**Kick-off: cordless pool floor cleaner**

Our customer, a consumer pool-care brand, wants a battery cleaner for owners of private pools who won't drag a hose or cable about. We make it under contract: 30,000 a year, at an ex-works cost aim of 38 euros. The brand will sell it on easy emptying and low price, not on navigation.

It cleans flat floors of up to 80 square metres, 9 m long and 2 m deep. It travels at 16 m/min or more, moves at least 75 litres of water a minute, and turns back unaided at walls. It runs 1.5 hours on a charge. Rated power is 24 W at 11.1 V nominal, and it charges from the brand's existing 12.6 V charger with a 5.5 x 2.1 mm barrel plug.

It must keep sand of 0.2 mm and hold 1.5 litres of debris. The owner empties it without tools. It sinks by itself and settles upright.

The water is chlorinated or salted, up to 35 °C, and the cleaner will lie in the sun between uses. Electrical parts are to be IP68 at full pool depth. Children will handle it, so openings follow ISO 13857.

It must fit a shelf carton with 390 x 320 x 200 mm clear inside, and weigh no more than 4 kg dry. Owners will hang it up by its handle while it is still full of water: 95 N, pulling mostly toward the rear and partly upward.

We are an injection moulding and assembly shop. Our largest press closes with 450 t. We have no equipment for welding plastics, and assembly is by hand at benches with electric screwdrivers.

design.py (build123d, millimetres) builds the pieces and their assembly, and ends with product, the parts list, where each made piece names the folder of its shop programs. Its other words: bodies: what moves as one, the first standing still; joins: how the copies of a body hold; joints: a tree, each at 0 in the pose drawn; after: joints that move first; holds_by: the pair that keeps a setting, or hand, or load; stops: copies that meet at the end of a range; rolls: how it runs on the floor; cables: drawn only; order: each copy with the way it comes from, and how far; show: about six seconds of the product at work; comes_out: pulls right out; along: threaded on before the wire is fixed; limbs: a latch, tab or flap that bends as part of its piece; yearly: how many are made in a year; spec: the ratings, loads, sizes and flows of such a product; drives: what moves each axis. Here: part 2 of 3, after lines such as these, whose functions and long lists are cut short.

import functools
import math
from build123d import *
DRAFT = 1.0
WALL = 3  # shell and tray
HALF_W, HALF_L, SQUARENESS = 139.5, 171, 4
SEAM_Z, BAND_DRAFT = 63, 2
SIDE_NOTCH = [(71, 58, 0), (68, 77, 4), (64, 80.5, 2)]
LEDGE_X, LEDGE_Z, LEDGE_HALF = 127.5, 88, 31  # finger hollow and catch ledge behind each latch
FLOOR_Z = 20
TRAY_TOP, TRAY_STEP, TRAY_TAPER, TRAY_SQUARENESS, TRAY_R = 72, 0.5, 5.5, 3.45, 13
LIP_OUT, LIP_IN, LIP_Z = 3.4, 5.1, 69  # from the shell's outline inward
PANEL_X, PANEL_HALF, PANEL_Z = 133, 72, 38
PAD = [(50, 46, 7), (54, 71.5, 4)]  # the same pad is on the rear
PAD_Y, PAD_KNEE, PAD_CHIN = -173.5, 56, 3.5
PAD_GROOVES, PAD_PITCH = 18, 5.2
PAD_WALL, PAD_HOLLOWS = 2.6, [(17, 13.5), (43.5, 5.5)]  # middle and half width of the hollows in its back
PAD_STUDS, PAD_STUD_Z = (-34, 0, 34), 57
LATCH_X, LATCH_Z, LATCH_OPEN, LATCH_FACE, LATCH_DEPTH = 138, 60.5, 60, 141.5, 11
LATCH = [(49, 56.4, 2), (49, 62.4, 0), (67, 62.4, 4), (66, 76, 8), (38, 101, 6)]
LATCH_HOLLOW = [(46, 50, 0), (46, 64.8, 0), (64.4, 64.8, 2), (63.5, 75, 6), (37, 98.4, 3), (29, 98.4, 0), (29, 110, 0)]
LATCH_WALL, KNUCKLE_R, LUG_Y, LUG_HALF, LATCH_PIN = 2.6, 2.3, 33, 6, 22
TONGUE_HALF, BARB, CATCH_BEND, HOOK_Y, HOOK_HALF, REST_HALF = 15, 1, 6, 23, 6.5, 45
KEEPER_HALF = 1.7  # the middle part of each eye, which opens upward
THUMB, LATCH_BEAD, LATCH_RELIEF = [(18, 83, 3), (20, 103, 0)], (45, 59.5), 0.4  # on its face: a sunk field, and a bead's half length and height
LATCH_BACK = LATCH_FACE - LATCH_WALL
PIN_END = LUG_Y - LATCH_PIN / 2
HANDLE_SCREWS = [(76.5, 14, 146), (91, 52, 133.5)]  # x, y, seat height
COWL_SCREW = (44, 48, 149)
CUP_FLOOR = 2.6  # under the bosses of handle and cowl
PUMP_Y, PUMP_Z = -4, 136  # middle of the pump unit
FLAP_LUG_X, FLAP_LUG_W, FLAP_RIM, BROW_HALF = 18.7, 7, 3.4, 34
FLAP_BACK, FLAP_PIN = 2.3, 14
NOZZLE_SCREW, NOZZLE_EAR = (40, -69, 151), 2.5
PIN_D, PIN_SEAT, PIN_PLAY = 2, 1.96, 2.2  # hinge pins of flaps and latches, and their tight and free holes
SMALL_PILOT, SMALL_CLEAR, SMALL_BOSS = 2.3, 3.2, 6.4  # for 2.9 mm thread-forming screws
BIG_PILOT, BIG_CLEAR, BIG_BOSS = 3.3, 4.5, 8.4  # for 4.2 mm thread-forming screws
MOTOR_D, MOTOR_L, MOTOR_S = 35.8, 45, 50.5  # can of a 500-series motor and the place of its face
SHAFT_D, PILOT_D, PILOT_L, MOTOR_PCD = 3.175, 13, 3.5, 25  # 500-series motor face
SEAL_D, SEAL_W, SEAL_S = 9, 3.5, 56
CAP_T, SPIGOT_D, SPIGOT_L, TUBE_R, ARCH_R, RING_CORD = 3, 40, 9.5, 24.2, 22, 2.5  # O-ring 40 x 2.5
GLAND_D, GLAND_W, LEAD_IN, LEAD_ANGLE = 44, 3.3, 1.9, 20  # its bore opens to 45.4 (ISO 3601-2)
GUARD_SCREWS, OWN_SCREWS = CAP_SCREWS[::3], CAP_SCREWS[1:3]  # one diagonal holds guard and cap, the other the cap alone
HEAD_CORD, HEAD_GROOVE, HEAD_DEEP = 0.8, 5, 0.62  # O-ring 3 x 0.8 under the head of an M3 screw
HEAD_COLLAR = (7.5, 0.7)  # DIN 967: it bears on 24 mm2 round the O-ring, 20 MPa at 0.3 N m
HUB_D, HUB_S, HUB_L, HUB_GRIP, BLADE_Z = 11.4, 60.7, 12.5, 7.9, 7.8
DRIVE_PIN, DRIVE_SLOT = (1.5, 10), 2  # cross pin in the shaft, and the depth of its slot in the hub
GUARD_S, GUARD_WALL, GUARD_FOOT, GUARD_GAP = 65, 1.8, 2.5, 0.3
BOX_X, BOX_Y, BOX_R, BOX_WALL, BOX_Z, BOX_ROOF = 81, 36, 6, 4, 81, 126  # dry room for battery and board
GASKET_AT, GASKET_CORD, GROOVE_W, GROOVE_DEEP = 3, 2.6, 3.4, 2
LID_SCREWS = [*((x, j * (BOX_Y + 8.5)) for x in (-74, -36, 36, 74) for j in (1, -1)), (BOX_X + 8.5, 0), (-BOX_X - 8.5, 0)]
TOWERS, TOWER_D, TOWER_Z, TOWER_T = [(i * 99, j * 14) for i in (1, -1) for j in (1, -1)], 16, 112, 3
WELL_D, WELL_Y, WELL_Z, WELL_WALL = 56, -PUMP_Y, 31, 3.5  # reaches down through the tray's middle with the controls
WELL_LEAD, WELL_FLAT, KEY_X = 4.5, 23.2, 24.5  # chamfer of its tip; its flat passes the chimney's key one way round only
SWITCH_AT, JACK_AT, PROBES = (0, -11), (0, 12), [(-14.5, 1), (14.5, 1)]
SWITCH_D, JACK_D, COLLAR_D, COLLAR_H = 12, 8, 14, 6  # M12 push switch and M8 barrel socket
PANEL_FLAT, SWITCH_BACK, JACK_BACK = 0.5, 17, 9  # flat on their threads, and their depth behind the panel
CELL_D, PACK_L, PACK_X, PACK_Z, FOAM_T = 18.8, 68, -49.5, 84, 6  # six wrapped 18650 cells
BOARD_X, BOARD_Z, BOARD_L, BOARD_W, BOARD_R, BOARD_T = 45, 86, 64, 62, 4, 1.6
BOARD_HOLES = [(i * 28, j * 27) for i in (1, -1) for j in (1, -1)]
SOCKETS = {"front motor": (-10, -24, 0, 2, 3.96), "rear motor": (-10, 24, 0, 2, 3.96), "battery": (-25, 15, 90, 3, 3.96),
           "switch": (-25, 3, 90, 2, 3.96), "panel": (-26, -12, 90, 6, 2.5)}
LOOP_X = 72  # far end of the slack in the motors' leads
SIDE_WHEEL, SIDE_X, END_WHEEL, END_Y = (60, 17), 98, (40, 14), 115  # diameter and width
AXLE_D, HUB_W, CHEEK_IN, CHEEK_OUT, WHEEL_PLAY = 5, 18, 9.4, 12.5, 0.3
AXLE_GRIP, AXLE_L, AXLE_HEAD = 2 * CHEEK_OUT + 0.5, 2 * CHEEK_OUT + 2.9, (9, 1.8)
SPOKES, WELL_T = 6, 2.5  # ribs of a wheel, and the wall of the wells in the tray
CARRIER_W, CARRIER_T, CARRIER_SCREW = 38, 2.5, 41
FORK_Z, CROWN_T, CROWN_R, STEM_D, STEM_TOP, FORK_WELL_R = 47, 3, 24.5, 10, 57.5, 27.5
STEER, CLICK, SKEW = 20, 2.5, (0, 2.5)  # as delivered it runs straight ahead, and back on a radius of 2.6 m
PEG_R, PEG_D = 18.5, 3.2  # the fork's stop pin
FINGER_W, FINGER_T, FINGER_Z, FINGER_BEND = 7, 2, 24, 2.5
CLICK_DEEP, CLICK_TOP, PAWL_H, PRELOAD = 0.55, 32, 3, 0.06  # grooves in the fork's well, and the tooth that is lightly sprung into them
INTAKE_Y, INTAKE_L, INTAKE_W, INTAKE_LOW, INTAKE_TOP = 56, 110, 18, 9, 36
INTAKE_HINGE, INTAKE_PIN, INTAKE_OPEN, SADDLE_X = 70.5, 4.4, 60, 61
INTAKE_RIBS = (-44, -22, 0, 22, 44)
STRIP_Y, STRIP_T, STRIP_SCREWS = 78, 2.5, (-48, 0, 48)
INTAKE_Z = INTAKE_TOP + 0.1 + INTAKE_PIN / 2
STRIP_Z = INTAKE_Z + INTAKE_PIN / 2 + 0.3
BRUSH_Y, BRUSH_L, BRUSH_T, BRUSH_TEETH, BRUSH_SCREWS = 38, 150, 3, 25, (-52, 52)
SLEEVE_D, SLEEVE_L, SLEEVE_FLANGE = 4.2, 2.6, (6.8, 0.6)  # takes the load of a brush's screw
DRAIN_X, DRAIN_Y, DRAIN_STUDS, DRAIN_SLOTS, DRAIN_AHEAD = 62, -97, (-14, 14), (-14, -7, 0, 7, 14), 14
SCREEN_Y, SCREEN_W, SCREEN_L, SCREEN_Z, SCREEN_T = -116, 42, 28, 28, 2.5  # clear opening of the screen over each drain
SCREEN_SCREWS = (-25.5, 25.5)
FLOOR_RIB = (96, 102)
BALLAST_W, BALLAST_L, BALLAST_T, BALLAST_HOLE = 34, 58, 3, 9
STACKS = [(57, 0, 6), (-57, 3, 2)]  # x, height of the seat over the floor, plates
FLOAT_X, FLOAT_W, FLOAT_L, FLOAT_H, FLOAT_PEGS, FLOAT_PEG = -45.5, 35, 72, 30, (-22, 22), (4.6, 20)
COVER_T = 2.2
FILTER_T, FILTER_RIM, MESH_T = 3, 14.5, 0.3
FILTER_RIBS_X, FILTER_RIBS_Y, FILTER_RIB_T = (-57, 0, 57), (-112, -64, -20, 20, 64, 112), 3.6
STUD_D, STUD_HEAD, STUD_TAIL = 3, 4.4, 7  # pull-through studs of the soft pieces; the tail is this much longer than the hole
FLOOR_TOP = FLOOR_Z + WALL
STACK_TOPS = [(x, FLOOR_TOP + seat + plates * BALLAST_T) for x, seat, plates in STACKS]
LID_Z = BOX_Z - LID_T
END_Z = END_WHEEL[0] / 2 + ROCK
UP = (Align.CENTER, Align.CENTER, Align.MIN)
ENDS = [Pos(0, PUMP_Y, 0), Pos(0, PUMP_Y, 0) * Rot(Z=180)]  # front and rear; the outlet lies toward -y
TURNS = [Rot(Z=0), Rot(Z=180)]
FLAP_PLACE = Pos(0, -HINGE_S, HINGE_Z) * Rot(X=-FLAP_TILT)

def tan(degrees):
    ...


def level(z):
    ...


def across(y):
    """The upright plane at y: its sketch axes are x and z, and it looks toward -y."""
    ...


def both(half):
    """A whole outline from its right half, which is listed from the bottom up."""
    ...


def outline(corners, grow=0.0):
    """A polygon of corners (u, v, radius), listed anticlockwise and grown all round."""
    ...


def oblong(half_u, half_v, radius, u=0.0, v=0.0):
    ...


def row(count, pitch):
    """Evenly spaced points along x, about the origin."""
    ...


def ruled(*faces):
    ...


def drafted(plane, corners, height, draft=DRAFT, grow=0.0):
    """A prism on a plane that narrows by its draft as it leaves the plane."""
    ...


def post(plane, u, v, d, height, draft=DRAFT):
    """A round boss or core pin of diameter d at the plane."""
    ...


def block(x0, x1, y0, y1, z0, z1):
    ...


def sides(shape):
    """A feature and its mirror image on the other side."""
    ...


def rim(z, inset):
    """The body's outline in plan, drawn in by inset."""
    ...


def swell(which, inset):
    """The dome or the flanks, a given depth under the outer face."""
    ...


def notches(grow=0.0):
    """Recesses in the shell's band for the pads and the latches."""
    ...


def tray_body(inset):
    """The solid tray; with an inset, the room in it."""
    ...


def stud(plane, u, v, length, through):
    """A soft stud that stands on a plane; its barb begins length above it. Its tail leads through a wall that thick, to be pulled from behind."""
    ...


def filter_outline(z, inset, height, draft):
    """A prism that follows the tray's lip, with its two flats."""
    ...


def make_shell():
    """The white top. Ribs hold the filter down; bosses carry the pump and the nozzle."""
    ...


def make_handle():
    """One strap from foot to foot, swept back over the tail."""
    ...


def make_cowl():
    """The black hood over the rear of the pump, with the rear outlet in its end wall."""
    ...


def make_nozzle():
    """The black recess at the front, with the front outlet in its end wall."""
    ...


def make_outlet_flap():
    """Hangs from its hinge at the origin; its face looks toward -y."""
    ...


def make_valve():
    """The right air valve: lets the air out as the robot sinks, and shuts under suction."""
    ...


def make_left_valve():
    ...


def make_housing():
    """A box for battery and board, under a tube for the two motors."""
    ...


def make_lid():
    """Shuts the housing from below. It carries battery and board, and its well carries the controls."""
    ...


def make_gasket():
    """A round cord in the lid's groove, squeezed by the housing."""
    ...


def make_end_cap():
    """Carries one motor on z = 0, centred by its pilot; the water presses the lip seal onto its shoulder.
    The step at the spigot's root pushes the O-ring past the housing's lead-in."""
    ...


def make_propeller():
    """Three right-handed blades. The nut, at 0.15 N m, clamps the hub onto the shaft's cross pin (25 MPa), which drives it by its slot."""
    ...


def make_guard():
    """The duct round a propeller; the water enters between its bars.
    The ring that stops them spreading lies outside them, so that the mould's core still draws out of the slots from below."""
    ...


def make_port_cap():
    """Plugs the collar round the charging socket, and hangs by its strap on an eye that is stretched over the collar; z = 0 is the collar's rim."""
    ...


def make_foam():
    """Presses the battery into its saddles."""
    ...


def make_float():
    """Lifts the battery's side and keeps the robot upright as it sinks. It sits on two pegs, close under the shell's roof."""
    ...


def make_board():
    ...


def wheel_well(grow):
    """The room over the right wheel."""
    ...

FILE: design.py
def fork_well(grow):
    return post(level(FLOOR_Z - 1), 0, END_Y, 2 * (FORK_WELL_R + grow), FORK_Z + 0.1 + grow * 1.2 - FLOOR_Z + 1)


def chute(grow):
    return drafted(level(INTAKE_LOW - 1), oblong(INTAKE_L / 2, INTAKE_W / 2, 5, v=INTAKE_Y), INTAKE_TOP - INTAKE_LOW + 1, 0.7, grow + 0.3)


def chimney(grow):
    return post(level(FLOOR_Z - 1), 0, 0, WELL_D + 4.5 + 2 * grow, LIP_Z - FLOOR_Z + 1, 0.7)


def chimney_key():
    """Lets the top on only with its battery opposite the heavy ballast."""
    return drafted(level(LIP_Z), oblong(3.2, 1.3, 0.6, -KEY_X - 3.2), -20, 0.7)


def screen_outline(grow):
    return oblong(SCREEN_W / 2 + grow, SCREEN_L / 2 + grow, 3 + grow)


def screen_seat():
    """The rim round the right drain that its screen is screwed to."""
    top, high = Plane((DRAIN_X, SCREEN_Y, SCREEN_Z)), SCREEN_Z - FLOOR_TOP + 0.5
    wall = drafted(top, screen_outline(2), -high, -DRAFT) - drafted(top, screen_outline(0), -high)
    seat = wall.fuse(*(post(top, x, 0, SMALL_BOSS, -high, -DRAFT) for x in SCREEN_SCREWS))
    return seat, [post(top, x, 0, SMALL_PILOT, -6.3, 0.5) for x in SCREEN_SCREWS]


def pad_y():
    """The inside of the tray's end wall at the pad's studs."""
    return -HALF_L + TRAY_STEP + (TRAY_TOP - PAD_STUD_Z) * (TRAY_TAPER - TRAY_STEP) / (TRAY_TOP - FLOOR_Z) + 4.6


def panel(inset):
    """The recess under the right latch."""
    return drafted(Plane.YZ.offset(PANEL_X - inset), both([(PANEL_HALF, PANEL_Z, 4), (PANEL_HALF, 90, 0)]), 14, -3, inset)


def knuckle(root):
    """Side view of an eye that stands out from x = root to the latch's hinge."""
    way, r = math.copysign(1, LATCH_X - root), KNUCKLE_R
    corners = [(root, LATCH_Z - r - 0.15, 0), (LATCH_X + way * r, LATCH_Z - r, r - 0.05), (LATCH_X + way * r, LATCH_Z + r, r - 0.05),
               (root, LATCH_Z + r + 0.15, 0)]
    return corners[::int(way)]


def keeper_slot(y):
    """The slot in the middle of an eye, open upward."""
    r = PIN_PLAY / 2
    section = [(LATCH_X + r, LATCH_Z - r, r - 0.05), (LATCH_X + r + 0.1, LIP_Z, 0), (LATCH_X - r - 0.1, LIP_Z, 0), (LATCH_X - r, LATCH_Z - r, r - 0.05)]
    return drafted(across(y + KEEPER_HALF), section, 2 * KEEPER_HALF, 0)


def latch_lugs():
    """Two eyes for the right latch, and the sloping ledge that its heel stops under when it is open.
    The ends of an eye open outward and carry the tray; its middle opens upward and keeps the pin in. So no core pin forms it."""
    r = PIN_PLAY / 2
    jaws = [(LATCH_X - r, LATCH_Z - r, r - 0.05), (LATCH_X + 4, LATCH_Z - r - 0.05, 0), (LATCH_X + 4, LATCH_Z + r + 0.05, 0),
            (LATCH_X - r, LATCH_Z + r, r - 0.05)]
    root, lugs = Plane.YZ.offset(PANEL_X - 1), []
    for y in (LUG_Y, -LUG_Y):
        eye = drafted(across(y + 8), knuckle(PANEL_X - 1), 16, 0) & drafted(root, oblong(LUG_HALF, 6, 0, y, LATCH_Z), 12, 0.6)
        lugs.append(eye.cut(keeper_slot(y), *(drafted(across(y + j * KEEPER_HALF), jaws, -j * LUG_HALF, 0) for j in (1, -1))))
    heel = Vector(LATCH_BACK - LATCH_X, 0, LATCH[0][1] - LATCH_Z).rotate(Axis.Y, LATCH_OPEN) + Vector(LATCH_X, 0, LATCH_Z)
    under = lambda x: (x, heel.Z + (x - heel.X) / tan(LATCH_OPEN), 0)
    rest = [under(PANEL_X - 1), under(heel.X + 1), (heel.X + 0.1, LATCH_Z + 0.4, 0.5), (PANEL_X - 1, LATCH_Z + 1.2, 0)]
    lugs.append(drafted(across(50), rest, 100, 0) & drafted(root, oblong(REST_HALF, 8, 0, 0, LATCH_Z), 6, 0.6))
    return lugs


def ballast_pocket(x=0):
    return oblong(BALLAST_W / 2 + 0.4, BALLAST_L / 2 + 0.4, 3, x)


def ballast_wells():
    """For each stack a wall, a boss for the cover's screw, and ribs where the plates lie above the floor."""
    root, solids = FLOOR_TOP - 0.5, []
    floor = level(root)
    for (x, seat, _), (_, top) in zip(STACKS, STACK_TOPS):
        pocket, high = ballast_pocket(x), top - 0.2 - root
        solids += [drafted(floor, pocket, high, grow=2.5) - drafted(floor, pocket, 20, -0.6), post(floor, x, 0, BIG_BOSS, high, 0.6)]
        solids += [drafted(floor, oblong(BALLAST_W / 2 + 1, 0.9, 0, x, y), seat + 0.5) for y in (-20, -5.5, 5.5, 20) if seat]
    return solids


UNDER_SCREWS = [*((x, BRUSH_Y) for x in BRUSH_SCREWS), (SIDE_X, CARRIER_SCREW), (SIDE_X, -CARRIER_SCREW)]


def tray_fittings():
    """What stands on the rear and the right of the tray's floor: wells, intake, bosses, saddles and ribs."""
    above, root = block(-150, 150, -180, 180, FLOOR_Z + 1, 80), FLOOR_TOP - 0.5
    floor = level(root)
    solids = [well(WELL_T) & above for well in (wheel_well, fork_well, chute)]
    solids.append(post(level(FORK_Z + 2), 0, END_Y, STEM_D + 6, STEM_TOP - FORK_Z - 2.2))
    solids.append(drafted(level(FLOOR_Z), oblong(INTAKE_L / 2, INTAKE_W / 2, 5, v=INTAKE_Y), INTAKE_LOW - FLOOR_Z, grow=WELL_T + 0.2))
    solids += [post(floor, x, STRIP_Y, SMALL_BOSS + 0.5, STRIP_Z - root) for x in STRIP_SCREWS]
    solids += [post(floor, x, y, SMALL_BOSS + 0.2, 8.5) for x, y in UNDER_SCREWS]
    notch = Pos(0, INTAKE_HINGE) * drafted(Plane.YZ.offset(SADDLE_X - 3), both([(2.35, INTAKE_Z - 2.3, 2.3), (2.55, 50, 0)]), 6, 0)
    solids += sides(drafted(floor, oblong(1.25, 5.5, 0, SADDLE_X, INTAKE_HINGE), STRIP_Z - 0.1 - root, 0.6) - notch)
    solids += sides(drafted(floor, oblong(0.9, 22, 0, *FLOOR_RIB), 5, 2))
    return solids + latch_lugs()


def pad_holes():
    return [post(across(-HALF_L - 1), x, PAD_STUD_Z, STUD_D + 0.25, -12, 0.5) for x in PAD_STUDS]


def well_radius(z):
    return FORK_WELL_R - (z - FLOOR_Z + 1) * tan(DRAFT)


def click_grooves():
    """One fan of upright V grooves in the wall of a fork's well, about its axis."""
    clicks, sections = round(STEER / CLICK), []
    for z in (FLOOR_Z - 1, CLICK_TOP):
        flanks = [Vector(0, well_radius(z) + (0.02 if k % 2 else CLICK_DEEP), z).rotate(Axis.Z, k * CLICK / 2)
                  for k in range(-2 * clicks - 1, 2 * clicks + 2)]
        sections.append(Face(Wire.make_polygon([(0, 15, z), *flanks])))
    return ruled(*sections)


def tray_holes():
    """The rooms and holes in these fittings, and the grooves and the slot that set and limit the fork."""
    roof = level(FORK_Z + 0.1)
    holes = [wheel_well(0), fork_well(0), chute(0), post(level(STEM_TOP), 0, END_Y, STEM_D + 0.3, -11, -0.5)]
    holes += [post(level(STRIP_Z), x, STRIP_Y, SMALL_PILOT + 0.1, -17, 0.5) for x in STRIP_SCREWS]
    holes += [post(level(FLOOR_Z), x, y, SMALL_PILOT, 8.6, 0.5) for x, y in UNDER_SCREWS]
    holes += [Pos(0, END_Y) * turn * click_grooves() for turn in TURNS]
    holes.append(Pos(0, END_Y) * Solid.extrude(roof * steering_slot(), (0, 0, 1.5)))
    return holes + pad_holes()


def make_tray():
    """The black debris tray, with the wells of four wheels, two intakes and a chimney for the pump's controls."""
    floor = level(FLOOR_Z)
    with BuildPart() as room:
        add(tray_body(WALL))
        add(sides(drafted(level(75), oblong(10, PANEL_HALF + 3, 0, PANEL_X + 7.6), -55, -0.6)), mode=Mode.SUBTRACT)
    with BuildPart() as tray:
        add(tray_body(0))
        lip, upstands = ruled(rim(SEAM_Z - 1, LIP_OUT - 0.1), rim(81, LIP_OUT + 0.4)), notches(-0.4)[::2]
        add(block(-150, 150, -180, 180, SEAM_Z, 80) - lip - upstands, mode=Mode.SUBTRACT)
        add(ruled(rim(LIP_Z, LIP_OUT - 0.2), rim(80, LIP_OUT - 0.5)), mode=Mode.SUBTRACT)
        add(sides(panel(0)), mode=Mode.SUBTRACT)
        add(room.part, mode=Mode.SUBTRACT)
        fittings, holes = tray_fittings(), tray_holes()
        add([chimney(WELL_T) & block(-150, 150, -180, 180, FLOOR_Z + 1, 80), *(turn * part for turn in TURNS for part in fittings)])
        seat, pilots = screen_seat()
        add([*ballast_wells(), *sides(seat)])
        add([chimney(0), *(turn * hole for turn in TURNS for hole in holes)], mode=Mode.SUBTRACT)
        add(chimney_key())
        add([post(level(top), x, 0, BIG_PILOT + 0.1, FLOOR_TOP - 1.5 - top, 0.5) for x, top in STACK_TOPS], mode=Mode.SUBTRACT)
        drains = [drafted(floor, oblong(2, 8, 1.9, DRAIN_X + x, DRAIN_Y - DRAIN_AHEAD), WALL + 1, -2) for x in DRAIN_SLOTS]
        drains += [post(floor, DRAIN_X + x, DRAIN_Y, STUD_D + 0.1, WALL + 1, 0) for x in DRAIN_STUDS]
        add([hole for drain in drains + pilots for hole in sides(drain)], mode=Mode.SUBTRACT)
    return tray.part


def steering_slot():
    """The arc that limits a fork's stop pin."""
    with BuildSketch(mode=Mode.PRIVATE) as slot:
        SlotArc(Edge.make_circle(PEG_R, start_angle=180 - STEER, end_angle=180 + STEER), PEG_D + 0.1)
    return slot.face()


def latch_pin_way(j, length=20):
    """The hole for one hinge pin, which a punch drives on through, and the groove in the latch's back that leads to it."""
    mouth = across(j * (PIN_END + LATCH_PIN))
    groove = [(LATCH_X - 2.6, LATCH_Z - 1.4, 0), (LATCH_X + 1.4, LATCH_Z - 1.4, 1.35), (LATCH_X + 1.4, LATCH_Z + 1.4, 1.35),
              (LATCH_X - 2.6, LATCH_Z + 1.4, 0)]
    return drafted(mouth, groove, -j * length, -0.5).fuse(post(mouth, LATCH_X, LATCH_Z, PIN_SEAT, j * (LATCH_PIN + 1.5), 0))


def make_latch():
    """The right latch. Two hooks carry the tray, and the tongue between them clicks into the shell's groove; 20 N open it.
    The hooks bear 3.3 inside the hinge and 27.5 over it, so friction alone keeps it shut under load."""
    back, hook_z, notch_z = LATCH_BACK, LEDGE_Z + 0.1, SIDE_NOTCH[2][1] - BARB - 0.3
    with BuildPart() as latch:
        add(drafted(Plane.YZ.offset(LATCH_FACE), both(LATCH), -LATCH_DEPTH))
        chamfer(latch.faces().sort_by(Axis.X)[-1].edges(), 0.9)
        add(drafted(Plane.YZ.offset(LATCH_FACE - LATCH_RELIEF), both(THUMB), 1, -45), mode=Mode.SUBTRACT)
        add(drafted(Plane.YZ.offset(LATCH_FACE), oblong(LATCH_BEAD[0], 0.7, 0.6, v=LATCH_BEAD[1]), LATCH_RELIEF, 25))
        add(drafted(Plane.YZ.offset(back), both(LATCH_HOLLOW), -16, -DRAFT), mode=Mode.SUBTRACT)
        add(swell("flank", -0.5) & block(120, back - 0.2, -80, 80, notch_z, 120), mode=Mode.SUBTRACT)
        add(block(120, 136, -80, 80, 50, notch_z), mode=Mode.SUBTRACT)
        ledge = Plane.YZ.offset(back + 0.8)
        for j in (1, -1):
            width = drafted(ledge, oblong(LATCH_PIN / 2 + 0.6, 8, 0, j * (LUG_Y - 0.6), LATCH_Z), -8, 0.6)
            add(drafted(across(j * LUG_Y + 16), knuckle(back + 0.8), 32, 0) & width)
            add(drafted(ledge, oblong(HOOK_HALF, 1.4, 0, j * HOOK_Y, hook_z + 1.35), LEDGE_X + 3 - back - 0.8, 0.6))
            pocket = oblong(LUG_HALF + 0.3, 6, 0, j * LUG_Y, LATCH_Z - 2)
            add(drafted(Plane.YZ.offset(LATCH_X + KNUCKLE_R + 0.2), pocket, -8, -0.6), mode=Mode.SUBTRACT)
            add(latch_pin_way(j), mode=Mode.SUBTRACT)
        tip, low = LEDGE_X + 0.6, hook_z - BARB
        tongue = [(tip, hook_z - 0.4, 0), (tip + 0.8, low, 0), (tip + 1.3, low, 0), (tip + 2, hook_z, 0),
                  (back + 0.5, hook_z, 0), (back + 0.5, hook_z + 1.05, 0), (tip, hook_z + 0.85, 0)]
        add(drafted(across(TONGUE_HALF), tongue, 2 * TONGUE_HALF, 0))
    return latch.part


def tray_end():
    """The middle of the tray's front wall, which the pad lies on."""
    sections = []
    for z, inset, n in ((FLOOR_Z, TRAY_TAPER, TRAY_SQUARENESS), (TRAY_TOP, TRAY_STEP, SQUARENESS)):
        wall = [Vector(x, (inset - HALF_L - 0.04) * (1 - abs(x / (HALF_W - inset)) ** n) ** (1 / n), z) for x, _ in row(9, 15)]
        inside = Wire.make_polygon([wall[-1], wall[-1] + Vector(0, 20), wall[0] + Vector(0, 20), wall[0]], close=False)
        sections.append(Face(Wire([Edge.make_spline(wall, parameters=list(range(9))), *inside.edges()])))
    return ruled(*sections)


def make_pad():
    """The soft bumper on the front."""
    chin = Plane((0, PAD_Y, PAD_KNEE), x_dir=(1, 0, 0), z_dir=(0, PAD[0][1] - PAD_KNEE, -PAD_CHIN))
    with BuildPart() as pad:
        add(drafted(across(PAD_Y), both(PAD), -10, -3, grow=-0.5))
        split(bisect_by=chin, keep=Keep.BOTTOM)
        front = [edge for edge in pad.edges() if all(v.Y < PAD_Y + PAD_CHIN + 0.1 for v in edge.vertices())]
        chamfer([edge for edge in front if abs(edge.center().Z - PAD_KNEE) > 0.1], 0.8)
        grooves = [oblong(0.7, 3.2, 0.6, x, -4.8) for x, _ in row(PAD_GROOVES, PAD_PITCH)]
        add([drafted(chin.offset(-0.6), groove, 1, -20) for groove in grooves], mode=Mode.SUBTRACT)
        with BuildSketch(across(PAD_Y + PAD_WALL + 8)):
            for x, half in PAD_HOLLOWS:
                with Locations((x, PAD_KNEE + 4.5), (-x, PAD_KNEE + 4.5)):
                    RectangleRounded(2 * half + 0.8, 13.8, 2.4)
        extrude(amount=8, taper=3, mode=Mode.SUBTRACT)
        add(tray_end(), mode=Mode.SUBTRACT)
        root = Plane((0, PAD_Y + 2, PAD_STUD_Z), x_dir=(1, 0, 0), z_dir=(0, 1, 0))
        add([stud(root, x, 0, pad_y() - PAD_Y - 2 + abs(x) / 150, 4.6) for x in PAD_STUDS])
    return pad.part


def make_wheel(d, width):
    """A ribbed wheel about z, with grooves across its tread."""
    r, half = d / 2, width / 2
    with BuildPart() as wheel:
        with BuildSketch(Plane.XZ):
            bore, slope = (AXLE_D + WHEEL_PLAY) / 2, tan(0.7)
            Polygon((bore, 0), (r, 0), (r - (half - 1) * slope, half - 1), (r - 1, half), (r - 2.6, half), (r - 2.9, 1.3), (5.3, 1.3),
                    (5, HUB_W / 2),
                    (bore + 0.5, HUB_W / 2), (bore + 0.08, HUB_W / 2 - 0.5), align=None)
        revolve(axis=Axis.Z)
        with PolarLocations(0, SPOKES):
            add(drafted(Plane.XY, oblong((r - 6.5) / 2, 0.9, 0, (r + 2.5) / 2), half - 1.5))
        with PolarLocations(0, round(d / 3), start_angle=4):
            add(drafted(level(2), oblong(1, 0.8, 0, r + 0.2), half, -2), mode=Mode.SUBTRACT)
        mirror(about=Plane.XY)
    return wheel.part


def make_side_wheel():
    return make_wheel(*SIDE_WHEEL)


def make_end_wheel():
    return make_wheel(*END_WHEEL)


def cheek(root, z, half, end):
    """One side of a clevis: it starts at height root, and is rounded about the axle at z."""
    way = math.copysign(1, z - root)
    corners = both([(half, root, 0), (end, z + way * end, end - 0.3)] if way > 0 else [(end, z - end, end - 0.3), (half, root, 0)])
    width = oblong((CHEEK_OUT - CHEEK_IN) / 2, 30, 0, (CHEEK_IN + CHEEK_OUT) / 2)
    return drafted(Plane.YZ.offset(5), corners, 10, 0) & drafted(level(root), width, way * 40, 0.5, grow=abs(z - root) * tan(0.5))


def make_carrier():
    """Holds a side wheel in its well; z = 0 is the floor that the robot runs on."""
    r, under = SIDE_WHEEL[0] / 2, level(FLOOR_Z - CARRIER_T)
    with BuildPart() as carrier:
        with BuildSketch(under):
            RectangleRounded(CARRIER_W, 2 * CARRIER_SCREW + 12, 12)
            RectangleRounded(2 * CHEEK_IN + 0.8, 2 * r + 3, 3, mode=Mode.SUBTRACT)
            with Locations((0, CARRIER_SCREW), (0, -CARRIER_SCREW)):
                Circle(SMALL_CLEAR / 2, mode=Mode.SUBTRACT)
        extrude(amount=CARRIER_T)
        add(sides(cheek(FLOOR_Z - CARRIER_T, r, 22, 7)))
        add(post(Plane.YZ.offset(-20), 0, r, AXLE_D + 0.1, 40, 0), mode=Mode.SUBTRACT)
    return carrier.part


def fork_finger():
    """The rear spring finger of a fork. It hangs from the crown, and its tooth lies in a groove of the well."""
    under, face, wall = FORK_Z - CROWN_T, CROWN_R + 1, well_radius(FINGER_Z) - 0.9
    side = [(wall - FINGER_T, FINGER_Z, 0), (wall, FINGER_Z, 0), (face, under + 1, 0), (face - FINGER_T - 1.2, under + 1, 0),
            (face - FINGER_T - 1.2, under, 0), (face - FINGER_T + 0.1, under - 1.2, 0)]
    arm = drafted(Plane.YZ.offset(-FINGER_W), side, 2 * FINGER_W, 0) & drafted(level(FINGER_Z), oblong(FINGER_W / 2, 30, 0), 25, 0.5)
    tip = well_radius(FINGER_Z) + CLICK_DEEP + PRELOAD - 0.1
    tooth = lambda z, back: level(z) * outline(both([(2, tip - 1.8 - back, 0), (0.1, tip - back, 0)]))
    ramp = [(wall - 1, FINGER_Z, 0), (tip + 1, FINGER_Z, 0), (tip + 1, FINGER_Z + PAWL_H - 2, 0), (wall - 1, FINGER_Z + PAWL_H + 4, 0)]
    pawl = ruled(tooth(FINGER_Z, 0), tooth(FINGER_Z + 10, 10 * tan(DRAFT))) & drafted(Plane.YZ.offset(-3), ramp, 6, 0)
    return arm.fuse(pawl)


def make_fork():
    """A steering fork. Its two opposed fingers lie 0.45 deep in the grooves of the well, almost relaxed, so that they don't creep;
    at 3.3 N each on the crests, a twist of about 0.25 N m at the wheel clicks it on."""
    under = FORK_Z - CROWN_T
    with BuildPart() as fork:
        add(post(level(under), 0, 0, 2 * CROWN_R, CROWN_T))
        add([turn * fork_finger() for turn in TURNS])
        add(post(level(FORK_Z), -PEG_R, 0, PEG_D, 1.4, 2))
        add(sides(cheek(under + 1, END_Z, 13, 8)))
        with BuildSketch(Plane.XZ):
            s, top = STEM_D / 2, STEM_TOP
            Polygon((0, FORK_Z), (s, FORK_Z), (s - 0.1, top), (3.5, top), (3.5, top + 1),
                    (s - 0.3, top + 1), (s - 0.35, top + 2.4), (s - 1, top + 3.2), (0, top + 3.2), align=None)
        revolve(axis=Axis.Z)
        add([post(level(under), 0, 0, 4.4, top + 1 - under), post(Plane.YZ.offset(-20), 0, END_Z, AXLE_D + 0.1, 40, 0)], mode=Mode.SUBTRACT)
    return fork.part


def axle_profile(grooved=True):
    """Radius and height, from the tip to the domed head, which bears on z = 0."""
    r, (head, high) = AXLE_D / 2, AXLE_HEAD
    groove = [(r, -AXLE_GRIP - 0.8), (2, -AXLE_GRIP - 0.8), (2, -AXLE_GRIP), (r, -AXLE_GRIP)]  # for DIN 6799 size 4
    return [(0, -AXLE_L), (r - 0.4, -AXLE_L), (r, 0.4 - AXLE_L), *groove * grooved, (r, 0), (head / 2, 0), (head / 2, 0.8),
            (head / 2 - 1, 1.4), (1.5, high), (0, high)]


def make_axle():
    with BuildPart() as axle:
        with BuildSketch(Plane.XZ):
            Polygon(*axle_profile(), align=None)
        revolve(axis=Axis.Z)
    return axle.part


def make_intake_flap():
    """Its hinge is the x axis; it lies toward -y."""
    r, reach, half = INTAKE_PIN / 2, INTAKE_HINGE - INTAKE_Y + INTAKE_W / 2 + 2.5, SADDLE_X - 1.5
    plate = both([(half, -reach, 7), (half, 0, 0)])
    with BuildPart() as flap:
        add(drafted(level(-0.2), plate, 0.2 - r + 0.02, 2))
        ribs = [oblong(0.7, (reach - 9.5) / 2, 0, x, -(reach + 5.5) / 2) for x in INTAKE_RIBS]
        ribs += [oblong(half - 7, 0.7, 0, v=2 - reach), oblong(half - 3, 0.7, 0, v=-7.5)]
        add([drafted(level(-0.4), rib, 2.2, 2) for rib in ribs])
        add(post(Plane.YZ.offset(-SADDLE_X - 2.5), 0, 0, INTAKE_PIN, 2 * SADDLE_X + 5, 0))
    return flap.part


def make_strip():
    """Shuts an intake flap's saddles; its front edge is the flap's stop."""
    edge = INTAKE_HINGE - (STRIP_Z - INTAKE_Z) / tan(INTAKE_OPEN) - 0.2 / math.sin(math.radians(INTAKE_OPEN))
    with BuildPart() as strip:
        add(drafted(Plane.XY, both([(SADDLE_X + 4, edge - STRIP_Y, 1), (SADDLE_X + 4, 4.5, 4)]), STRIP_T))
        split(bisect_by=Plane((0, edge - STRIP_Y, 0), z_dir=Vector(0, -1, 0).rotate(Axis.X, -31)), keep=Keep.BOTTOM)
        with Locations(*((x, 0) for x in STRIP_SCREWS)):
            Cylinder(SMALL_CLEAR / 2, STRIP_T, align=UP, mode=Mode.SUBTRACT)
    return strip.part


def make_brush():
    """A soft comb that skims the floor beside an intake; z = 0 lies on the tray."""
    blade, drop, pitch = 4.6, FLOOR_Z - 0.5, BRUSH_L / BRUSH_TEETH
    with BuildPart() as brush:
        add(drafted(Plane.XY, oblong(BRUSH_L / 2, 4.7, 1, v=1.1), -BRUSH_T))
        add(drafted(level(-1), oblong(BRUSH_L / 2 - 1, 1.1, 0, v=blade), -6))
        add([drafted(level(-6), oblong(pitch / 2 - 1.1, 0.95, 0, x, blade), 6 - drop, 1.5) for x, _ in row(BRUSH_TEETH, pitch - 0.06)])
        add([post(Plane.XY, x, 0, SLEEVE_D, -BRUSH_T, 0) for x in BRUSH_SCREWS], mode=Mode.SUBTRACT)
    return brush.part


def make_drain_flap():
    """Hangs under the drain slots: suction shuts it, and the water inside opens it in air."""
    with BuildPart() as flap:
        with BuildSketch():
            with Locations((0, -10.5)):
                RectangleRounded(42, 31, 5)
        extrude(amount=-1.2)
        add([stud(Plane.XY, x, 0, WALL, WALL) for x in DRAIN_STUDS])
    return flap.part


def make_drain_mesh():
    """The drain screen's mesh of 180 micron."""
    with BuildPart() as mesh:
        with BuildSketch():
            add(outline(screen_outline(1.5)))
        extrude(amount=MESH_T)
    return mesh.part


def make_drain_screen():
    """The frame that is moulded over a drain's mesh, so that the dirt stays in the tray while the water runs out."""
    with BuildPart() as frame:
        add(drafted(Plane.XY, screen_outline(3), SCREEN_T))
        add([post(Plane.XY, x, 0, SMALL_BOSS + 0.6, SCREEN_T) for x in SCREEN_SCREWS])
        add(drafted(Plane.XY, screen_outline(-1), SCREEN_T, -DRAFT), mode=Mode.SUBTRACT)
        add(drafted(Plane.XY, oblong(1, SCREEN_L / 2, 0), SCREEN_T))
        add([make_drain_mesh(), *(post(Plane.XY, x, 0, SMALL_CLEAR, SCREEN_T, 0) for x in SCREEN_SCREWS)], mode=Mode.SUBTRACT)
    return frame.part


def make_ballast():
    with BuildPart() as plate:
        with BuildSketch():
            RectangleRounded(BALLAST_W, BALLAST_L, 3)
            Circle(BALLAST_HOLE / 2, mode=Mode.SUBTRACT)
        extrude(amount=BALLAST_T)
    return plate.part

def make_ballast_cover():
    pocket = ballast_pocket()
    with BuildPart() as cover:
        add(drafted(level(-2.5), pocket, 2.5 + COVER_T, grow=4.2))
        add(drafted(Plane.XY, pocket, -3, -DRAFT, 2.65), mode=Mode.SUBTRACT)
        Cylinder(BIG_CLEAR / 2, 3, align=UP, mode=Mode.SUBTRACT)
    return cover.part


def make_mesh():
    """Polyester mesh of 180 micron."""
    with BuildPart() as mesh:
        add(filter_outline(0, 8.5, MESH_T, 0))
        add(post(Plane.XY, 0, 0, WELL_D + 12, MESH_T, 0), mode=Mode.SUBTRACT)
    return mesh.part


def filter_ribs():
    return [oblong(FILTER_RIB_T / 2, 180, 0, x) for x in FILTER_RIBS_X] + [oblong(150, FILTER_RIB_T / 2, 0, v=y) for y in FILTER_RIBS_Y]


def make_filter():
    """The frame that is moulded over the mesh; it fits either way round. z = 0 lies on the tray's lip and chimney, the skirt inside the lip.
    Against the suction, its ribs bear on the pump's lid and its rim on the shell's feet."""
    seat, high = Plane.XY, LID_Z - LIP_Z - 0.1
    with BuildPart() as frame:
        add(filter_outline(0, LIP_OUT + 0.2, FILTER_T, 2))
        add(filter_outline(-1, FILTER_RIM, 6, -2), mode=Mode.SUBTRACT)
        inside = filter_outline(-1, 8, 10, 28)
        for rib in filter_ribs():
            add(drafted(seat, rib, high, 1.5) & inside)
        add(filter_outline(0.5, LIP_IN + 1.2, -3.5, 2) - filter_outline(1, LIP_IN + 3, -5, -2))
        add([post(seat, 0, 0, WELL_D + 22, FILTER_T, 2), post(seat, 0, 0, WELL_D + 9, high)])
        funnel = post(level(high), 0, 0, WELL_D + 5, -4, 35)
        add([post(seat, 0, 0, WELL_D + 0.8, 10, -DRAFT), funnel, make_mesh()], mode=Mode.SUBTRACT)
    return frame.part


# ---------------------------------------------------------------- bought parts
def turned(*profile):
    """A solid of revolution about z, from (radius, height) points."""
    with BuildPart() as part:
        with BuildSketch(Plane.XZ):
            Polygon(*profile, align=None)
        revolve(axis=Axis.Z)
    return part.part


def ring(bore, outside, width):
    return turned((bore / 2, 0), (outside / 2, 0), (outside / 2, width), (bore / 2, width))


def make_screw(d, length, head, high, point):
    """A pan-head screw with a cross recess."""
    with BuildPart() as screw:
        add(turned((0, -length), (d / 2 - point / 2, -length), (d / 2, point - length), (d / 2, 0), (head / 2, 0), (head / 2, 0.55 * high),
                   (0.33 * head, high), (0, high)))
        with BuildSketch(level(high)):
            Rectangle(0.55 * head, 0.13 * head)
            Rectangle(0.13 * head, 0.55 * head)
        extrude(amount=-0.55 * high, mode=Mode.SUBTRACT)
    return screw.part


def make_collar_screw(length):
    with BuildPart() as screw:
        add([make_screw(3, length, 5.6, 2.4, 0.36), ring(3, *HEAD_COLLAR)])
    return screw.part


def make_tapping(d, length):
    return make_screw(d, length, 1.9 * d, 0.83 * d, 0.8 * d)


def make_nut(d, flats, high, collar=0.0):
    with BuildPart() as nut:
        with BuildSketch():
            RegularPolygon(flats / 2, 6, major_radius=False)
        extrude(amount=high)
        if collar:
            Cylinder(flats / 2 - 0.2, high + collar, align=UP)
        Cylinder(d / 2, high + collar, align=UP, mode=Mode.SUBTRACT)
    return nut.part


def make_pin(d, length):
    r, c = d / 2, d / 10
    return turned((0, 0), (r - c, 0), (r, c), (r, length - c), (r - c, length), (0, length))


def make_sleeve():
    bore, r, (flange, thick) = SMALL_CLEAR / 2, SLEEVE_D / 2, SLEEVE_FLANGE
    return turned((bore, 0), (r, 0), (r, SLEEVE_L), (flange / 2, SLEEVE_L), (flange / 2, SLEEVE_L + thick), (bore, SLEEVE_L + thick))


def make_o_ring(bore, cord):
    with BuildPart() as o_ring:
        Torus((bore + cord) / 2, cord / 2)
    return o_ring.part


def make_clip(groove, outside, thick):
    with BuildPart() as clip:
        with BuildSketch():
            Circle(outside / 2)
            Circle(groove / 2, mode=Mode.SUBTRACT)
            Polygon((0, -0.42 * groove), (outside, -0.6 * groove), (outside, 0.6 * groove), (0, 0.42 * groove), align=None,
                    mode=Mode.SUBTRACT)
        extrude(amount=thick)
    return clip.part


MOTOR_TABS = [(9, -9), (-9, 9)]
DRIVE_Z = HUB_S + DRIVE_SLOT - DRIVE_PIN[0] / 2 - MOTOR_S
SHAFT_THREAD = [HUB_S + HUB_GRIP - MOTOR_S + z for z in (-1.5, 4.8)]


def make_motor_can():
    r, p, bore = MOTOR_D / 2, PILOT_D / 2, SHAFT_D / 2 + 0.03
    with BuildPart() as can:
        add(turned((bore, -MOTOR_L - 4), (5, -MOTOR_L - 4), (5, -MOTOR_L), (r, -MOTOR_L), (r, -1), (r - 1, 0), (p, 0), (p, PILOT_L - 0.5),
                   (p - 0.5, PILOT_L), (bore, PILOT_L),
                   (bore, -6), (12, -6), (12, -33), (5, -33), (5, -42), (bore, -42)))
        with Locations(*((x, y, -MOTOR_L - 2.5) for x, y in MOTOR_TABS)):
            Box(0.6, 4, 5)
        with Locations((MOTOR_PCD / 2, 0), (-MOTOR_PCD / 2, 0)):
            Hole(1.5, 4.5)
    return can.part


def make_motor_rotor():
    """Armature and shaft, with a cross hole and an M3 end for the propeller."""
    r = SHAFT_D / 2
    with BuildPart() as shaft:
        add(turned((0, -MOTOR_L - 4.5), (r, -MOTOR_L - 4.5), (r, -41.9), (4, -41.9), (4, -32), (11.5, -32), (11.5, -7), (4, -7),
                   (4, -6.1), (r, -6.1), (r, SHAFT_THREAD[0]), (1.5, SHAFT_THREAD[0]), (1.5, SHAFT_THREAD[1] - 0.3), (1.2, SHAFT_THREAD[1]),
                   (0, SHAFT_THREAD[1])))
        add(post(Plane.YZ.offset(-3), 0, DRIVE_Z, DRIVE_PIN[0], 6, 0), mode=Mode.SUBTRACT)
    return shaft.part


def make_lip_seal():
    r, lip = SEAL_D / 2, SHAFT_D / 2
    return turned((lip + 0.3, 0), (r, 0), (r, SEAL_W), (r - 1, SEAL_W), (r - 1, 1), (lip + 1, 1), (lip + 0.9, SEAL_W - 0.4),
                  (lip - 0.12, SEAL_W - 0.8))


def make_battery():
    """Two layers of three cells in one sleeve; they lie along y."""
    with BuildPart() as pack:
        with BuildSketch(Plane.XZ):
            with Locations((0, CELL_D)):
                with GridLocations(CELL_D, CELL_D, 3, 2):
                    Circle(CELL_D / 2 - 0.01)
                RectangleRounded(3 * CELL_D - 2, 2 * CELL_D - 2, CELL_D / 2)
        extrude(amount=PACK_L / 2, both=True)
    return pack.part


def make_switch():
    """Goes in from behind: its flange lies on the panel's back at z = 0, and its button points to +z."""
    r = SWITCH_D / 2
    with BuildPart() as switch:
        add(turned((0, 4 - SWITCH_BACK), (r, 4 - SWITCH_BACK), (r, -2), (r + 1.5, -2), (r + 1.5, 0), (r, 0), (r, 7), (r - 0.5, 7.5), (4.6, 7.5),
                   (4.6, 8.9), (4, 9.4), (0, 9.4)))
        add(block(r - PANEL_FLAT, r, -r, r, 0, 8), mode=Mode.SUBTRACT)
        with Locations(*((x, y, 2 - SWITCH_BACK) for x in (-3, 3) for y in (-2, 2))):
            Box(0.5, 2, 4)
    return switch.part


def make_jack():
    """Goes in from behind, like the switch."""
    r = JACK_D / 2
    with BuildPart() as jack:
        add(turned((0, -JACK_BACK), (r, -JACK_BACK), (r, -2), (r + 1.5, -2), (r + 1.5, 0), (r, 0), (r, 6.8), (2.85, 6.8), (2.85, -2.2),
                   (1, -2.2), (1, 4.8), (0, 4.8)))
        add(block(r - PANEL_FLAT, r, -r, r, 0, 8), mode=Mode.SUBTRACT)
    return jack.part


def make_ring_nut():
    """Turned by a pin key, inside the collar."""
    with BuildPart() as nut:
        add(ring(JACK_D, 11, 2.5))
        add(block(-6, 6, -0.6, 0.6, 1.7, 2.5), mode=Mode.SUBTRACT)
    return nut.part


def make_lug():
    with BuildPart() as lug:
        with BuildSketch():
            Circle(2.8)
            SlotCenterPoint((0, 3.5), (0, 6), 2.6)
            Circle(1.6, mode=Mode.SUBTRACT)
        extrude(amount=0.6)
    return lug.part


def make_socket(ways, pitch):
    """A header with its locking wall, which keys the plug."""
    with BuildPart() as socket:
        with Locations((0, 0.2 * pitch)):
            Box(ways * pitch, 2 * pitch, 0.8 * pitch, align=UP)
        with Locations((0, 1.05 * pitch)):
            Box((ways - 0.6) * pitch, 0.3 * pitch, 2.4 * pitch, align=UP)
        with Locations(*row(ways, pitch)):
            Cylinder(0.15 * pitch, 2.7 * pitch, align=UP)
    return socket.part


def make_plug(ways, pitch):
    with BuildPart() as plug:
        with Locations((0, 0, 0.8 * pitch)):
            Box(ways * pitch, 1.7 * pitch, 3.3 * pitch, align=UP)
            with Locations(*row(ways, pitch)):
                Cylinder(0.15 * pitch - 0.01, 2 * pitch, align=UP, mode=Mode.SUBTRACT)
    return plug.part


# ---------------------------------------------------------------- places
FLIP = Rot(X=180)
PUMP = Pos(0, PUMP_Y, 0)
MOTORS = [end * Pos(0, -MOTOR_S, PUMP_Z) * Rot(X=90) for end in ENDS]  # z runs along the shaft, toward the outlet
FLAPS = [end * FLAP_PLACE for end in ENDS]
BOARD = PUMP * Pos(BOARD_X, 0, BOARD_Z)
WELL = PUMP * Pos(0, WELL_Y, WELL_Z)
SIDE_AXLES = [turn * Pos(SIDE_X, 0, SIDE_WHEEL[0] / 2) * Rot(Y=90) for turn in TURNS]
FORKS = [turn * Pos(0, END_Y, 0) * Rot(Z=skew) for turn, skew in zip(TURNS[::-1], SKEW)]
END_AXLES = [fork * Pos(0, 0, END_Z) * Rot(Y=90) for fork in FORKS]
CLIPS = SIDE_AXLES + [place * Rot(Z=180) for place in END_AXLES]  # each goes on from the open side: over a carrier, under a fork
SCREENS = [Pos(i * DRAIN_X, SCREEN_Y, SCREEN_Z) for i in (1, -1)]
INTAKES = [turn * Pos(0, INTAKE_HINGE, INTAKE_Z) for turn in TURNS[::-1]]
PLUGS = {name: BOARD * Pos(x, y, BOARD_T) * Rot(Z=angle) for name, (x, y, angle, _, _) in SOCKETS.items()}

if __name__ == "__main__":
    flap, latch, pad = make_outlet_flap(), make_latch(), make_pad()
    end_cap, propeller, guard = make_end_cap(), make_propeller(), make_guard()
    side_wheel, end_wheel, carrier, fork, axle = make_side_wheel(), make_end_wheel(), make_carrier(), make_fork(), make_axle()
    intake_flap, strip, brush, drain_flap = make_intake_flap(), make_strip(), make_brush(), make_drain_flap()
    ballast, cover, sleeve = make_ballast(), make_ballast_cover(), make_sleeve()
    screen, drain_mesh = make_drain_screen(), make_drain_mesh()
    can, shaft, lip_seal, lug = make_motor_can(), make_motor_rotor(), make_lip_seal(), make_lug()
    board_screw, small, lid_screw, guard_screw = (make_tapping(2.9, length) for length in (8, 9.5, 13, 16))
    big = make_tapping(4.2, 13)
    motor_screw, probe = make_collar_screw(6), make_collar_screw(8)
    nut, lock_nut = make_nut(3, 5.5, 2.4), make_nut(3, 5.5, 2.4, 1.6)
    flap_pin, latch_pin, drive_pin = make_pin(PIN_D, FLAP_PIN), make_pin(PIN_D, LATCH_PIN), make_pin(*DRIVE_PIN)
    small_ring, cap_ring = make_o_ring(3, HEAD_CORD), make_o_ring(SPIGOT_D, RING_CORD)
    washer = ring(4.3, 12, 1)
    axle_clip, stem_clip, socket, plug = make_clip(4, 9, 0.7), make_clip(7, 14, 0.9), make_socket(2, 3.96), make_plug(2, 3.96)
    two_way = [PLUGS[name] for name in ("front motor", "rear motor", "switch")]
    motor_holes = [motor * Pos(i * MOTOR_PCD / 2, 0, CAP_T) for motor in MOTORS for i in (1, -1)]
    brush_holes = [turn * Pos(x, BRUSH_Y, FLOOR_Z) * FLIP for turn in TURNS for x in BRUSH_SCREWS]
    assembly = Compound(children=[
        make_tray(),  # Tray-1
        make_shell(),  # Shell-1
        make_handle(),  # Handle-1
        make_cowl(),  # Cowl-1
        make_nozzle(),  # Nozzle-1
        make_valve(),  # Right air valve-1
        make_left_valve(),  # Left air valve-1
        *[place * flap for place in FLAPS],  # Outlet flap
        *[place * Rot(Y=i * 90) * Pos(0, 0, FLAP_LUG_X - FLAP_PIN / 2) * flap_pin for place in FLAPS for i in (1, -1)],  # Flap pin
        *[Pos(i * x, y, z - CUP_FLOOR) * FLIP * big for x, y, z in HANDLE_SCREWS for i in (1, -1)],  # Handle screw
        *[Pos(i * COWL_SCREW[0], COWL_SCREW[1], COWL_SCREW[2] - CUP_FLOOR) * FLIP * small for i in (1, -1)],  # Cowl screw
        *[Pos(i * NOZZLE_SCREW[0], NOZZLE_SCREW[1], NOZZLE_SCREW[2] - NOZZLE_EAR) * FLIP * small for i in (1, -1)],  # Nozzle screw
        PUMP * make_housing(),  # Pump housing-1
        PUMP * make_lid(),  # Housing lid-1
        PUMP * Pos(0, 0, BOX_Z - GROOVE_DEEP) * make_gasket(),  # Lid gasket-1
        *[PUMP * Pos(x, y, LID_Z) * FLIP * lid_screw for x, y in LID_SCREWS],  # Lid screw
        *[PUMP * Pos(x, y, TOWER_Z - TOWER_T) * FLIP * big for x, y in TOWERS],  # Pump screw
        *[motor * end_cap for motor in MOTORS],  # End cap
        *[motor * Pos(0, 0, -LEAD_IN - GLAND_W / 2) * cap_ring for motor in MOTORS],  # Cap O-ring
        *[motor * can for motor in MOTORS],  # Motor stator
        *[motor * shaft for motor in MOTORS],  # Motor rotor
        *[hole * motor_screw for hole in motor_holes],  # Motor screw
        *[hole * Pos(0, 0, -HEAD_DEEP / 2) * small_ring for hole in motor_holes],  # Screw O-ring
        *[motor * Pos(x, y, CAP_T) * lid_screw for motor in MOTORS for x, y in OWN_SCREWS],  # Cap screw
        *[motor * Pos(-DRIVE_PIN[1] / 2, 0, DRIVE_Z) * Rot(Y=90) * drive_pin for motor in MOTORS],  # Drive pin
        *[motor * Pos(0, 0, SEAL_S - MOTOR_S) * lip_seal for motor in MOTORS],  # Shaft seal
        *[motor * Pos(0, 0, HUB_S - MOTOR_S) * propeller for motor in MOTORS],  # Propeller
        *[motor * Pos(0, 0, HUB_S + HUB_GRIP - MOTOR_S) * lock_nut for motor in MOTORS],  # Propeller nut
        *[motor * Pos(0, 0, CAP_T) * guard for motor in MOTORS],  # Propeller guard
        *[motor * Pos(x, y, CAP_T + GUARD_FOOT) * guard_screw for motor in MOTORS for x, y in GUARD_SCREWS],  # Guard screw
        PUMP * Pos(PACK_X, 0, PACK_Z) * make_battery(),  # Battery-1
        PUMP * Pos(PACK_X, 0, BOX_ROOF - FOAM_T) * make_foam(),  # Battery pad-1
        PUMP * Pos(FLOAT_X, 0, BOX_ROOF + BOX_WALL) * make_float(),  # Float-1
        BOARD * make_board(),  # Control board-1
        *[BOARD * Pos(x, y, BOARD_T) * board_screw for x, y in BOARD_HOLES],  # Board screw
        *[place * socket for place in two_way],  # Power socket
        *[place * plug for place in two_way],  # Power plug
        PLUGS["battery"] * make_socket(*SOCKETS["battery"][3:]),  # Battery socket-1
        PLUGS["battery"] * make_plug(*SOCKETS["battery"][3:]),  # Battery plug-1
        PLUGS["panel"] * make_socket(*SOCKETS["panel"][3:]),  # Panel socket-1
        PLUGS["panel"] * make_plug(*SOCKETS["panel"][3:]),  # Panel plug-1
        WELL * Pos(*SWITCH_AT, WELL_WALL) * FLIP * make_switch(),  # Power switch-1
        WELL * Pos(*SWITCH_AT) * FLIP * make_nut(SWITCH_D, 14, 2.5),  # Switch nut-1
        WELL * Pos(*JACK_AT, WELL_WALL) * FLIP * make_jack(),  # Charging socket-1
        WELL * Pos(*JACK_AT) * FLIP * make_ring_nut(),  # Socket nut-1
        WELL * Pos(*JACK_AT, -COLLAR_H) * make_port_cap(),  # Port cap-1
        *[WELL * Pos(*at) * FLIP * probe for at in PROBES],  # Water contact
        *[WELL * Pos(*at, HEAD_DEEP / 2) * small_ring for at in PROBES],  # Contact O-ring
        *[WELL * Pos(*at, WELL_WALL) * lug for at in PROBES],  # Contact lug
        *[WELL * Pos(*at, WELL_WALL + 0.6) * nut for at in PROBES],  # Contact nut
        Pos(0, 0, LIP_Z) * make_filter(),  # Filter frame-1
        Pos(0, 0, LIP_Z) * make_mesh(),  # Filter mesh-1
        *[turn * latch for turn in TURNS],  # Latch
        *[turn * Pos(LATCH_X, j * PIN_END, LATCH_Z) * Rot(X=-j * 90) * latch_pin for turn in TURNS for j in (1, -1)],  # Latch pin
        *[turn * pad for turn in TURNS],  # Bumper pad
        *[turn * Pos(SIDE_X, 0, 0) * carrier for turn in TURNS],  # Wheel carrier
        *[turn * Pos(SIDE_X, j * CARRIER_SCREW, FLOOR_Z - CARRIER_T) * FLIP * small for turn in TURNS for j in (1, -1)],  # Carrier screw
        *[place * side_wheel for place in SIDE_AXLES],  # Side wheel
        *[place * fork for place in FORKS],  # Steering fork
        *[place * Pos(0, 0, STEM_TOP + 0.05) * stem_clip for place in FORKS],  # Stem clip
        *[place * end_wheel for place in END_AXLES],  # End wheel
        *[place * Pos(0, 0, AXLE_GRIP / 2) * axle for place in SIDE_AXLES + END_AXLES],  # Axle
        *[place * Pos(0, 0, -AXLE_GRIP / 2 - 0.75) * axle_clip for place in CLIPS],  # Axle clip
        *[place * intake_flap for place in INTAKES],  # Intake flap
        *[turn * Pos(0, STRIP_Y, STRIP_Z) * strip for turn in TURNS[::-1]],  # Flap strip
        *[turn * Pos(x, STRIP_Y, STRIP_Z + STRIP_T) * small for turn in TURNS[::-1] for x in STRIP_SCREWS],  # Strip screw
        *[turn * Pos(0, BRUSH_Y, FLOOR_Z) * brush for turn in TURNS],  # Brush
        *[hole * sleeve for hole in brush_holes],  # Brush sleeve
        *[hole * Pos(0, 0, SLEEVE_L + SLEEVE_FLANGE[1]) * small for hole in brush_holes],  # Brush screw
        *[Pos(i * DRAIN_X, DRAIN_Y, FLOOR_Z) * drain_flap for i in (1, -1)],  # Drain flap
        *[place * screen for place in SCREENS],  # Drain screen
        *[place * drain_mesh for place in SCREENS],  # Drain mesh
        *[place * Pos(x, 0, SCREEN_T) * board_screw for place in SCREENS for x in SCREEN_SCREWS],  # Screen screw
        *[Pos(x, 0, FLOOR_TOP + seat + k * BALLAST_T) * ballast for x, seat, plates in STACKS for k in range(plates)],  # Ballast plate
        *[Pos(x, 0, top) * cover for x, top in STACK_TOPS],  # Ballast cover
        *[Pos(x, 0, top + COVER_T) * washer for x, top in STACK_TOPS],  # Cover washer
        *[Pos(x, 0, top + COVER_T + 1) * big for x, top in STACK_TOPS],  # Cover screw
    ])


# ---------------------------------------------------------------- the product
def made(name, material, finish, **more):
    return {name: {"folder": name.lower().replace(" ", "_"), "material": material, "finish": finish, **more}}


def bought(name, what, material="stainless steel 316", finish="stainless steel", **more):
    return {name: {"bought": what, "material": material, "finish": finish, **more}}


def copies(name, *numbers):
    return [f"{name}-{k}" for k in numbers]


def spot(place, *local):
    """A point of a placed piece, in the product's frame."""
    return [round(v, 3) for v in (place * Pos(*local)).position]


def put(names, way=None, travel=30, **more):
    return {"put": [names] if isinstance(names, str) else names, **({"from": way, "travel": travel} if way else {}), **more}


def thread(male, d, pitch, start, end):
    return {"male": male, "d": d, "pitch": pitch, "from": start, "to": end}


ABOVE, BELOW = [0, 0, 1], [0, 0, -1]
BOTH_ENDS = [(1, "front", -1), (2, "rear", 1)]  # copy, name, way along y
BOTH_SIDES = [(1, "right", 1), (2, "left", -1)]
BLACK = "black plastic"
TOP_LIFT = 70
MOTOR = "brushed DC motor 11.1 V 24 W, 40 mN m at 3700 rpm, can 36 x 45, thermal cut-out 120 C, stainless shaft 3.175 in ball races"


def pump_end(k, way):
    """One motor is built onto its end cap; a thin sleeve leads the shaft's thread and cross hole through the seal."""
    out, back = [0, way, 0], [0, -way, 0]
    return {"group": f"motor {k}", "steps": [
        put(f"End cap-{k}"), put(f"Shaft seal-{k}", out, 10), put(f"Cap O-ring-{k}", back, 15),
        put([f"Motor stator-{k}", f"Motor rotor-{k}"], back, 45), put(copies("Screw O-ring", 2 * k - 1, 2 * k), out, 15),
        put(copies("Motor screw", 2 * k - 1, 2 * k), out, 20), put(f"Drive pin-{k}", [1, 0, 0], 35)]}


def hung_flap(k, holder):
    return {"group": f"outlet {k}", "steps": [put(holder), put(f"Outlet flap-{k}", path=[[0, 2 * k - 3, -0.2], [0, (2 * k - 3) * 60, -2]]),
                                              put(f"Flap pin-{2 * k - 1}", [3 - 2 * k, 0, 0], 50),
                                              put(f"Flap pin-{2 * k}", [2 * k - 3, 0, 0], 50)]}


def heading(place, *local):
    """A direction of a placed piece, in the product's frame."""
    return [round(v, 5) for v in (place * Pos(*local)).position - place.position]


def wheel_set(name, holder, wheel, k):
    axis = heading((SIDE_AXLES + END_AXLES)[k - 1], 0, 0, 1)
    return {"group": name, "steps": [put(holder), put(wheel, BELOW, 70), put(f"Axle-{k}", axis, 35),
                                     put(f"Axle clip-{k}", heading(CLIPS[k - 1], -1, 0, 0), 25)]}


def lead(d, colour, *points):
    return {"d": d, "finish": f"{colour} plastic", "through": [["top", at, way] for at, way in points]}


def plug_end(name, k):
    """Where wire k leaves a plug."""
    ways, pitch = SOCKETS[name][3:]
    return spot(PLUGS[name], *row(ways, pitch)[k], 4.1 * pitch)


def harness():
    """Each motor lead lies in a loop over the board, so that the lid comes 60 mm off before its plugs are drawn."""
    leads, riser = [], 2  # the wires rise out of the well at x = riser
    for name, motor in zip(("front motor", "rear motor"), MOTORS):
        for k, ((x, y), colour) in enumerate(zip(MOTOR_TABS, ("red", "black"))):
            end, tab = plug_end(name, k), spot(motor, x, y, -MOTOR_L - 3)
            side = math.copysign(1, tab[0])
            tab[0] += side * 0.3
            inward, high = math.copysign(1, tab[1] - end[1]), 118 - 4 * k
            loop = [([end[0] + 12, end[1], high], [1, 0, 0]), ([LOOP_X, end[1] + inward * 9, high], [0, inward, 0]),
                    ([LOOP_X - 12, end[1] + inward * 18, high], [-1, 0, 0]), ([34, tab[1] - inward, high - 2], [-1, 0, -0.1])]
            if side > 0:
                way = [([17, tab[1], tab[2] - 17], [-0.1, 0, 1])] if y > 0 else [([21, tab[1], tab[2] - 7], [-1, 0, 1])]
            else:
                way = [([-9, tab[1], 108 + 4 * k], [-1, 0, 0]), ([-17.5, tab[1], tab[2] - (12 if y > 0 else 10)], ABOVE)]
            leads.append(lead(1.6, colour, (end, ABOVE), *loop, *way, (tab, [-side, 0, 0.4])))
    for k, (colour, d) in enumerate((("red", 1.8), ("black", 1.8), ("white", 1.2))):
        end = plug_end("battery", k)
        start = [PACK_X + 1.5 * CELL_D, end[1], PACK_Z + 1.5 * CELL_D]
        leads.append(lead(d, colour, (start, [1, 0, 0]), ([6, end[1], 113], [1, 0, 0]), (end, BELOW)))
    (sx, sy, sz), (jx, jy, jz) = (*SWITCH_AT, WELL_WALL + SWITCH_BACK), (*JACK_AT, WELL_WALL + JACK_BACK)
    terminals = [("switch", 0, "red", 1.8, (sx - 3, sy - 2, sz)), ("switch", 1, "red", 1.8, (sx - 3, sy + 2, sz)),
                 ("panel", 0, "yellow", 1.2, (sx + 3, sy - 2, sz)), ("panel", 1, "black", 1.2, (sx + 3, sy + 2, sz)),
                 *(("panel", k, "blue", 1.2, (x, y + 6, WELL_WALL + 0.6)) for k, (x, y) in enumerate(PROBES, 2)),
                 ("panel", 4, "red", 1.4, (jx - 1.5, jy, jz)), ("panel", 5, "black", 1.4, (jx + 1.5, jy, jz))]
    for name, k, colour, d, at in terminals:
        end = plug_end(name, k)
        crest = [(riser + end[0]) / 2, end[1], end[2] + (end[0] - riser) / 2]
        leads.append(lead(d, colour, (spot(WELL, *at), ABOVE), ([riser, end[1], end[2]], ABOVE), (crest, [1, 0, 0]), (end, BELOW)))
    return leads


def members(group):
    """The copies that are built into a group of the order."""
    names = [name for step in ORDER if step.get("group") == group for part in step["steps"] for name in part["put"]]
    return [copy for name in names for copy in (members(name[1:]) if name[0] == "@" else [name])]


ORDER = [
    put("Tray-1"), put("Bumper pad-1", [0, -1, 0]), put("Bumper pad-2", [0, 1, 0]), put(copies("Drain flap", 1, 2), BELOW, 25),
    *[step for k, side, _ in BOTH_SIDES
      for step in ({"group": f"{side} screen", "steps": [put(f"Drain mesh-{k}"), put(f"Drain screen-{k}", ABOVE, 10)]},
                   put(f"@{side} screen", ABOVE, 60))],
    put(copies("Screen screw", 1, 2, 3, 4), ABOVE, 60),
    *[put(f"Ballast plate-{k + 1}", ABOVE, 60) for k in range(sum(plates for *_, plates in STACKS))],
    *[put(copies(name, 1, 2), ABOVE, 60) for name in ("Ballast cover", "Cover washer", "Cover screw", "Intake flap", "Flap strip")],
    put(copies("Strip screw", *range(1, 7)), ABOVE, 50), put(copies("Brush", 1, 2), BELOW),
    put(copies("Brush sleeve", 1, 2, 3, 4), BELOW), put(copies("Brush screw", 1, 2, 3, 4), BELOW),
    *[step for k, side, way in BOTH_SIDES
      for step in (wheel_set(f"{side} wheel set", f"Wheel carrier-{k}", f"Side wheel-{k}", k),
                   put(f"@{side} wheel set", BELOW, 60))],
    put(copies("Carrier screw", 1, 2, 3, 4), BELOW),
    *[step for k, end, way in BOTH_ENDS
      for step in (wheel_set(f"{end} wheel set", f"Steering fork-{k}", f"End wheel-{k}", k + 2),
                   put(f"@{end} wheel set", BELOW, 60), put(f"Stem clip-{k}", path=[heading(FORKS[k - 1], -14, 0, 0), [0, 0, 30]]))],
    {"group": "filter", "steps": [put("Filter mesh-1"), put("Filter frame-1", ABOVE, 15)]}, put("@filter", ABOVE),
    pump_end(1, -1), pump_end(2, 1),
    {"group": "board", "steps": [
        put("Control board-1"), put([*copies("Power socket", 1, 2, 3), "Battery socket-1", "Panel socket-1"], ABOVE, 15)]},
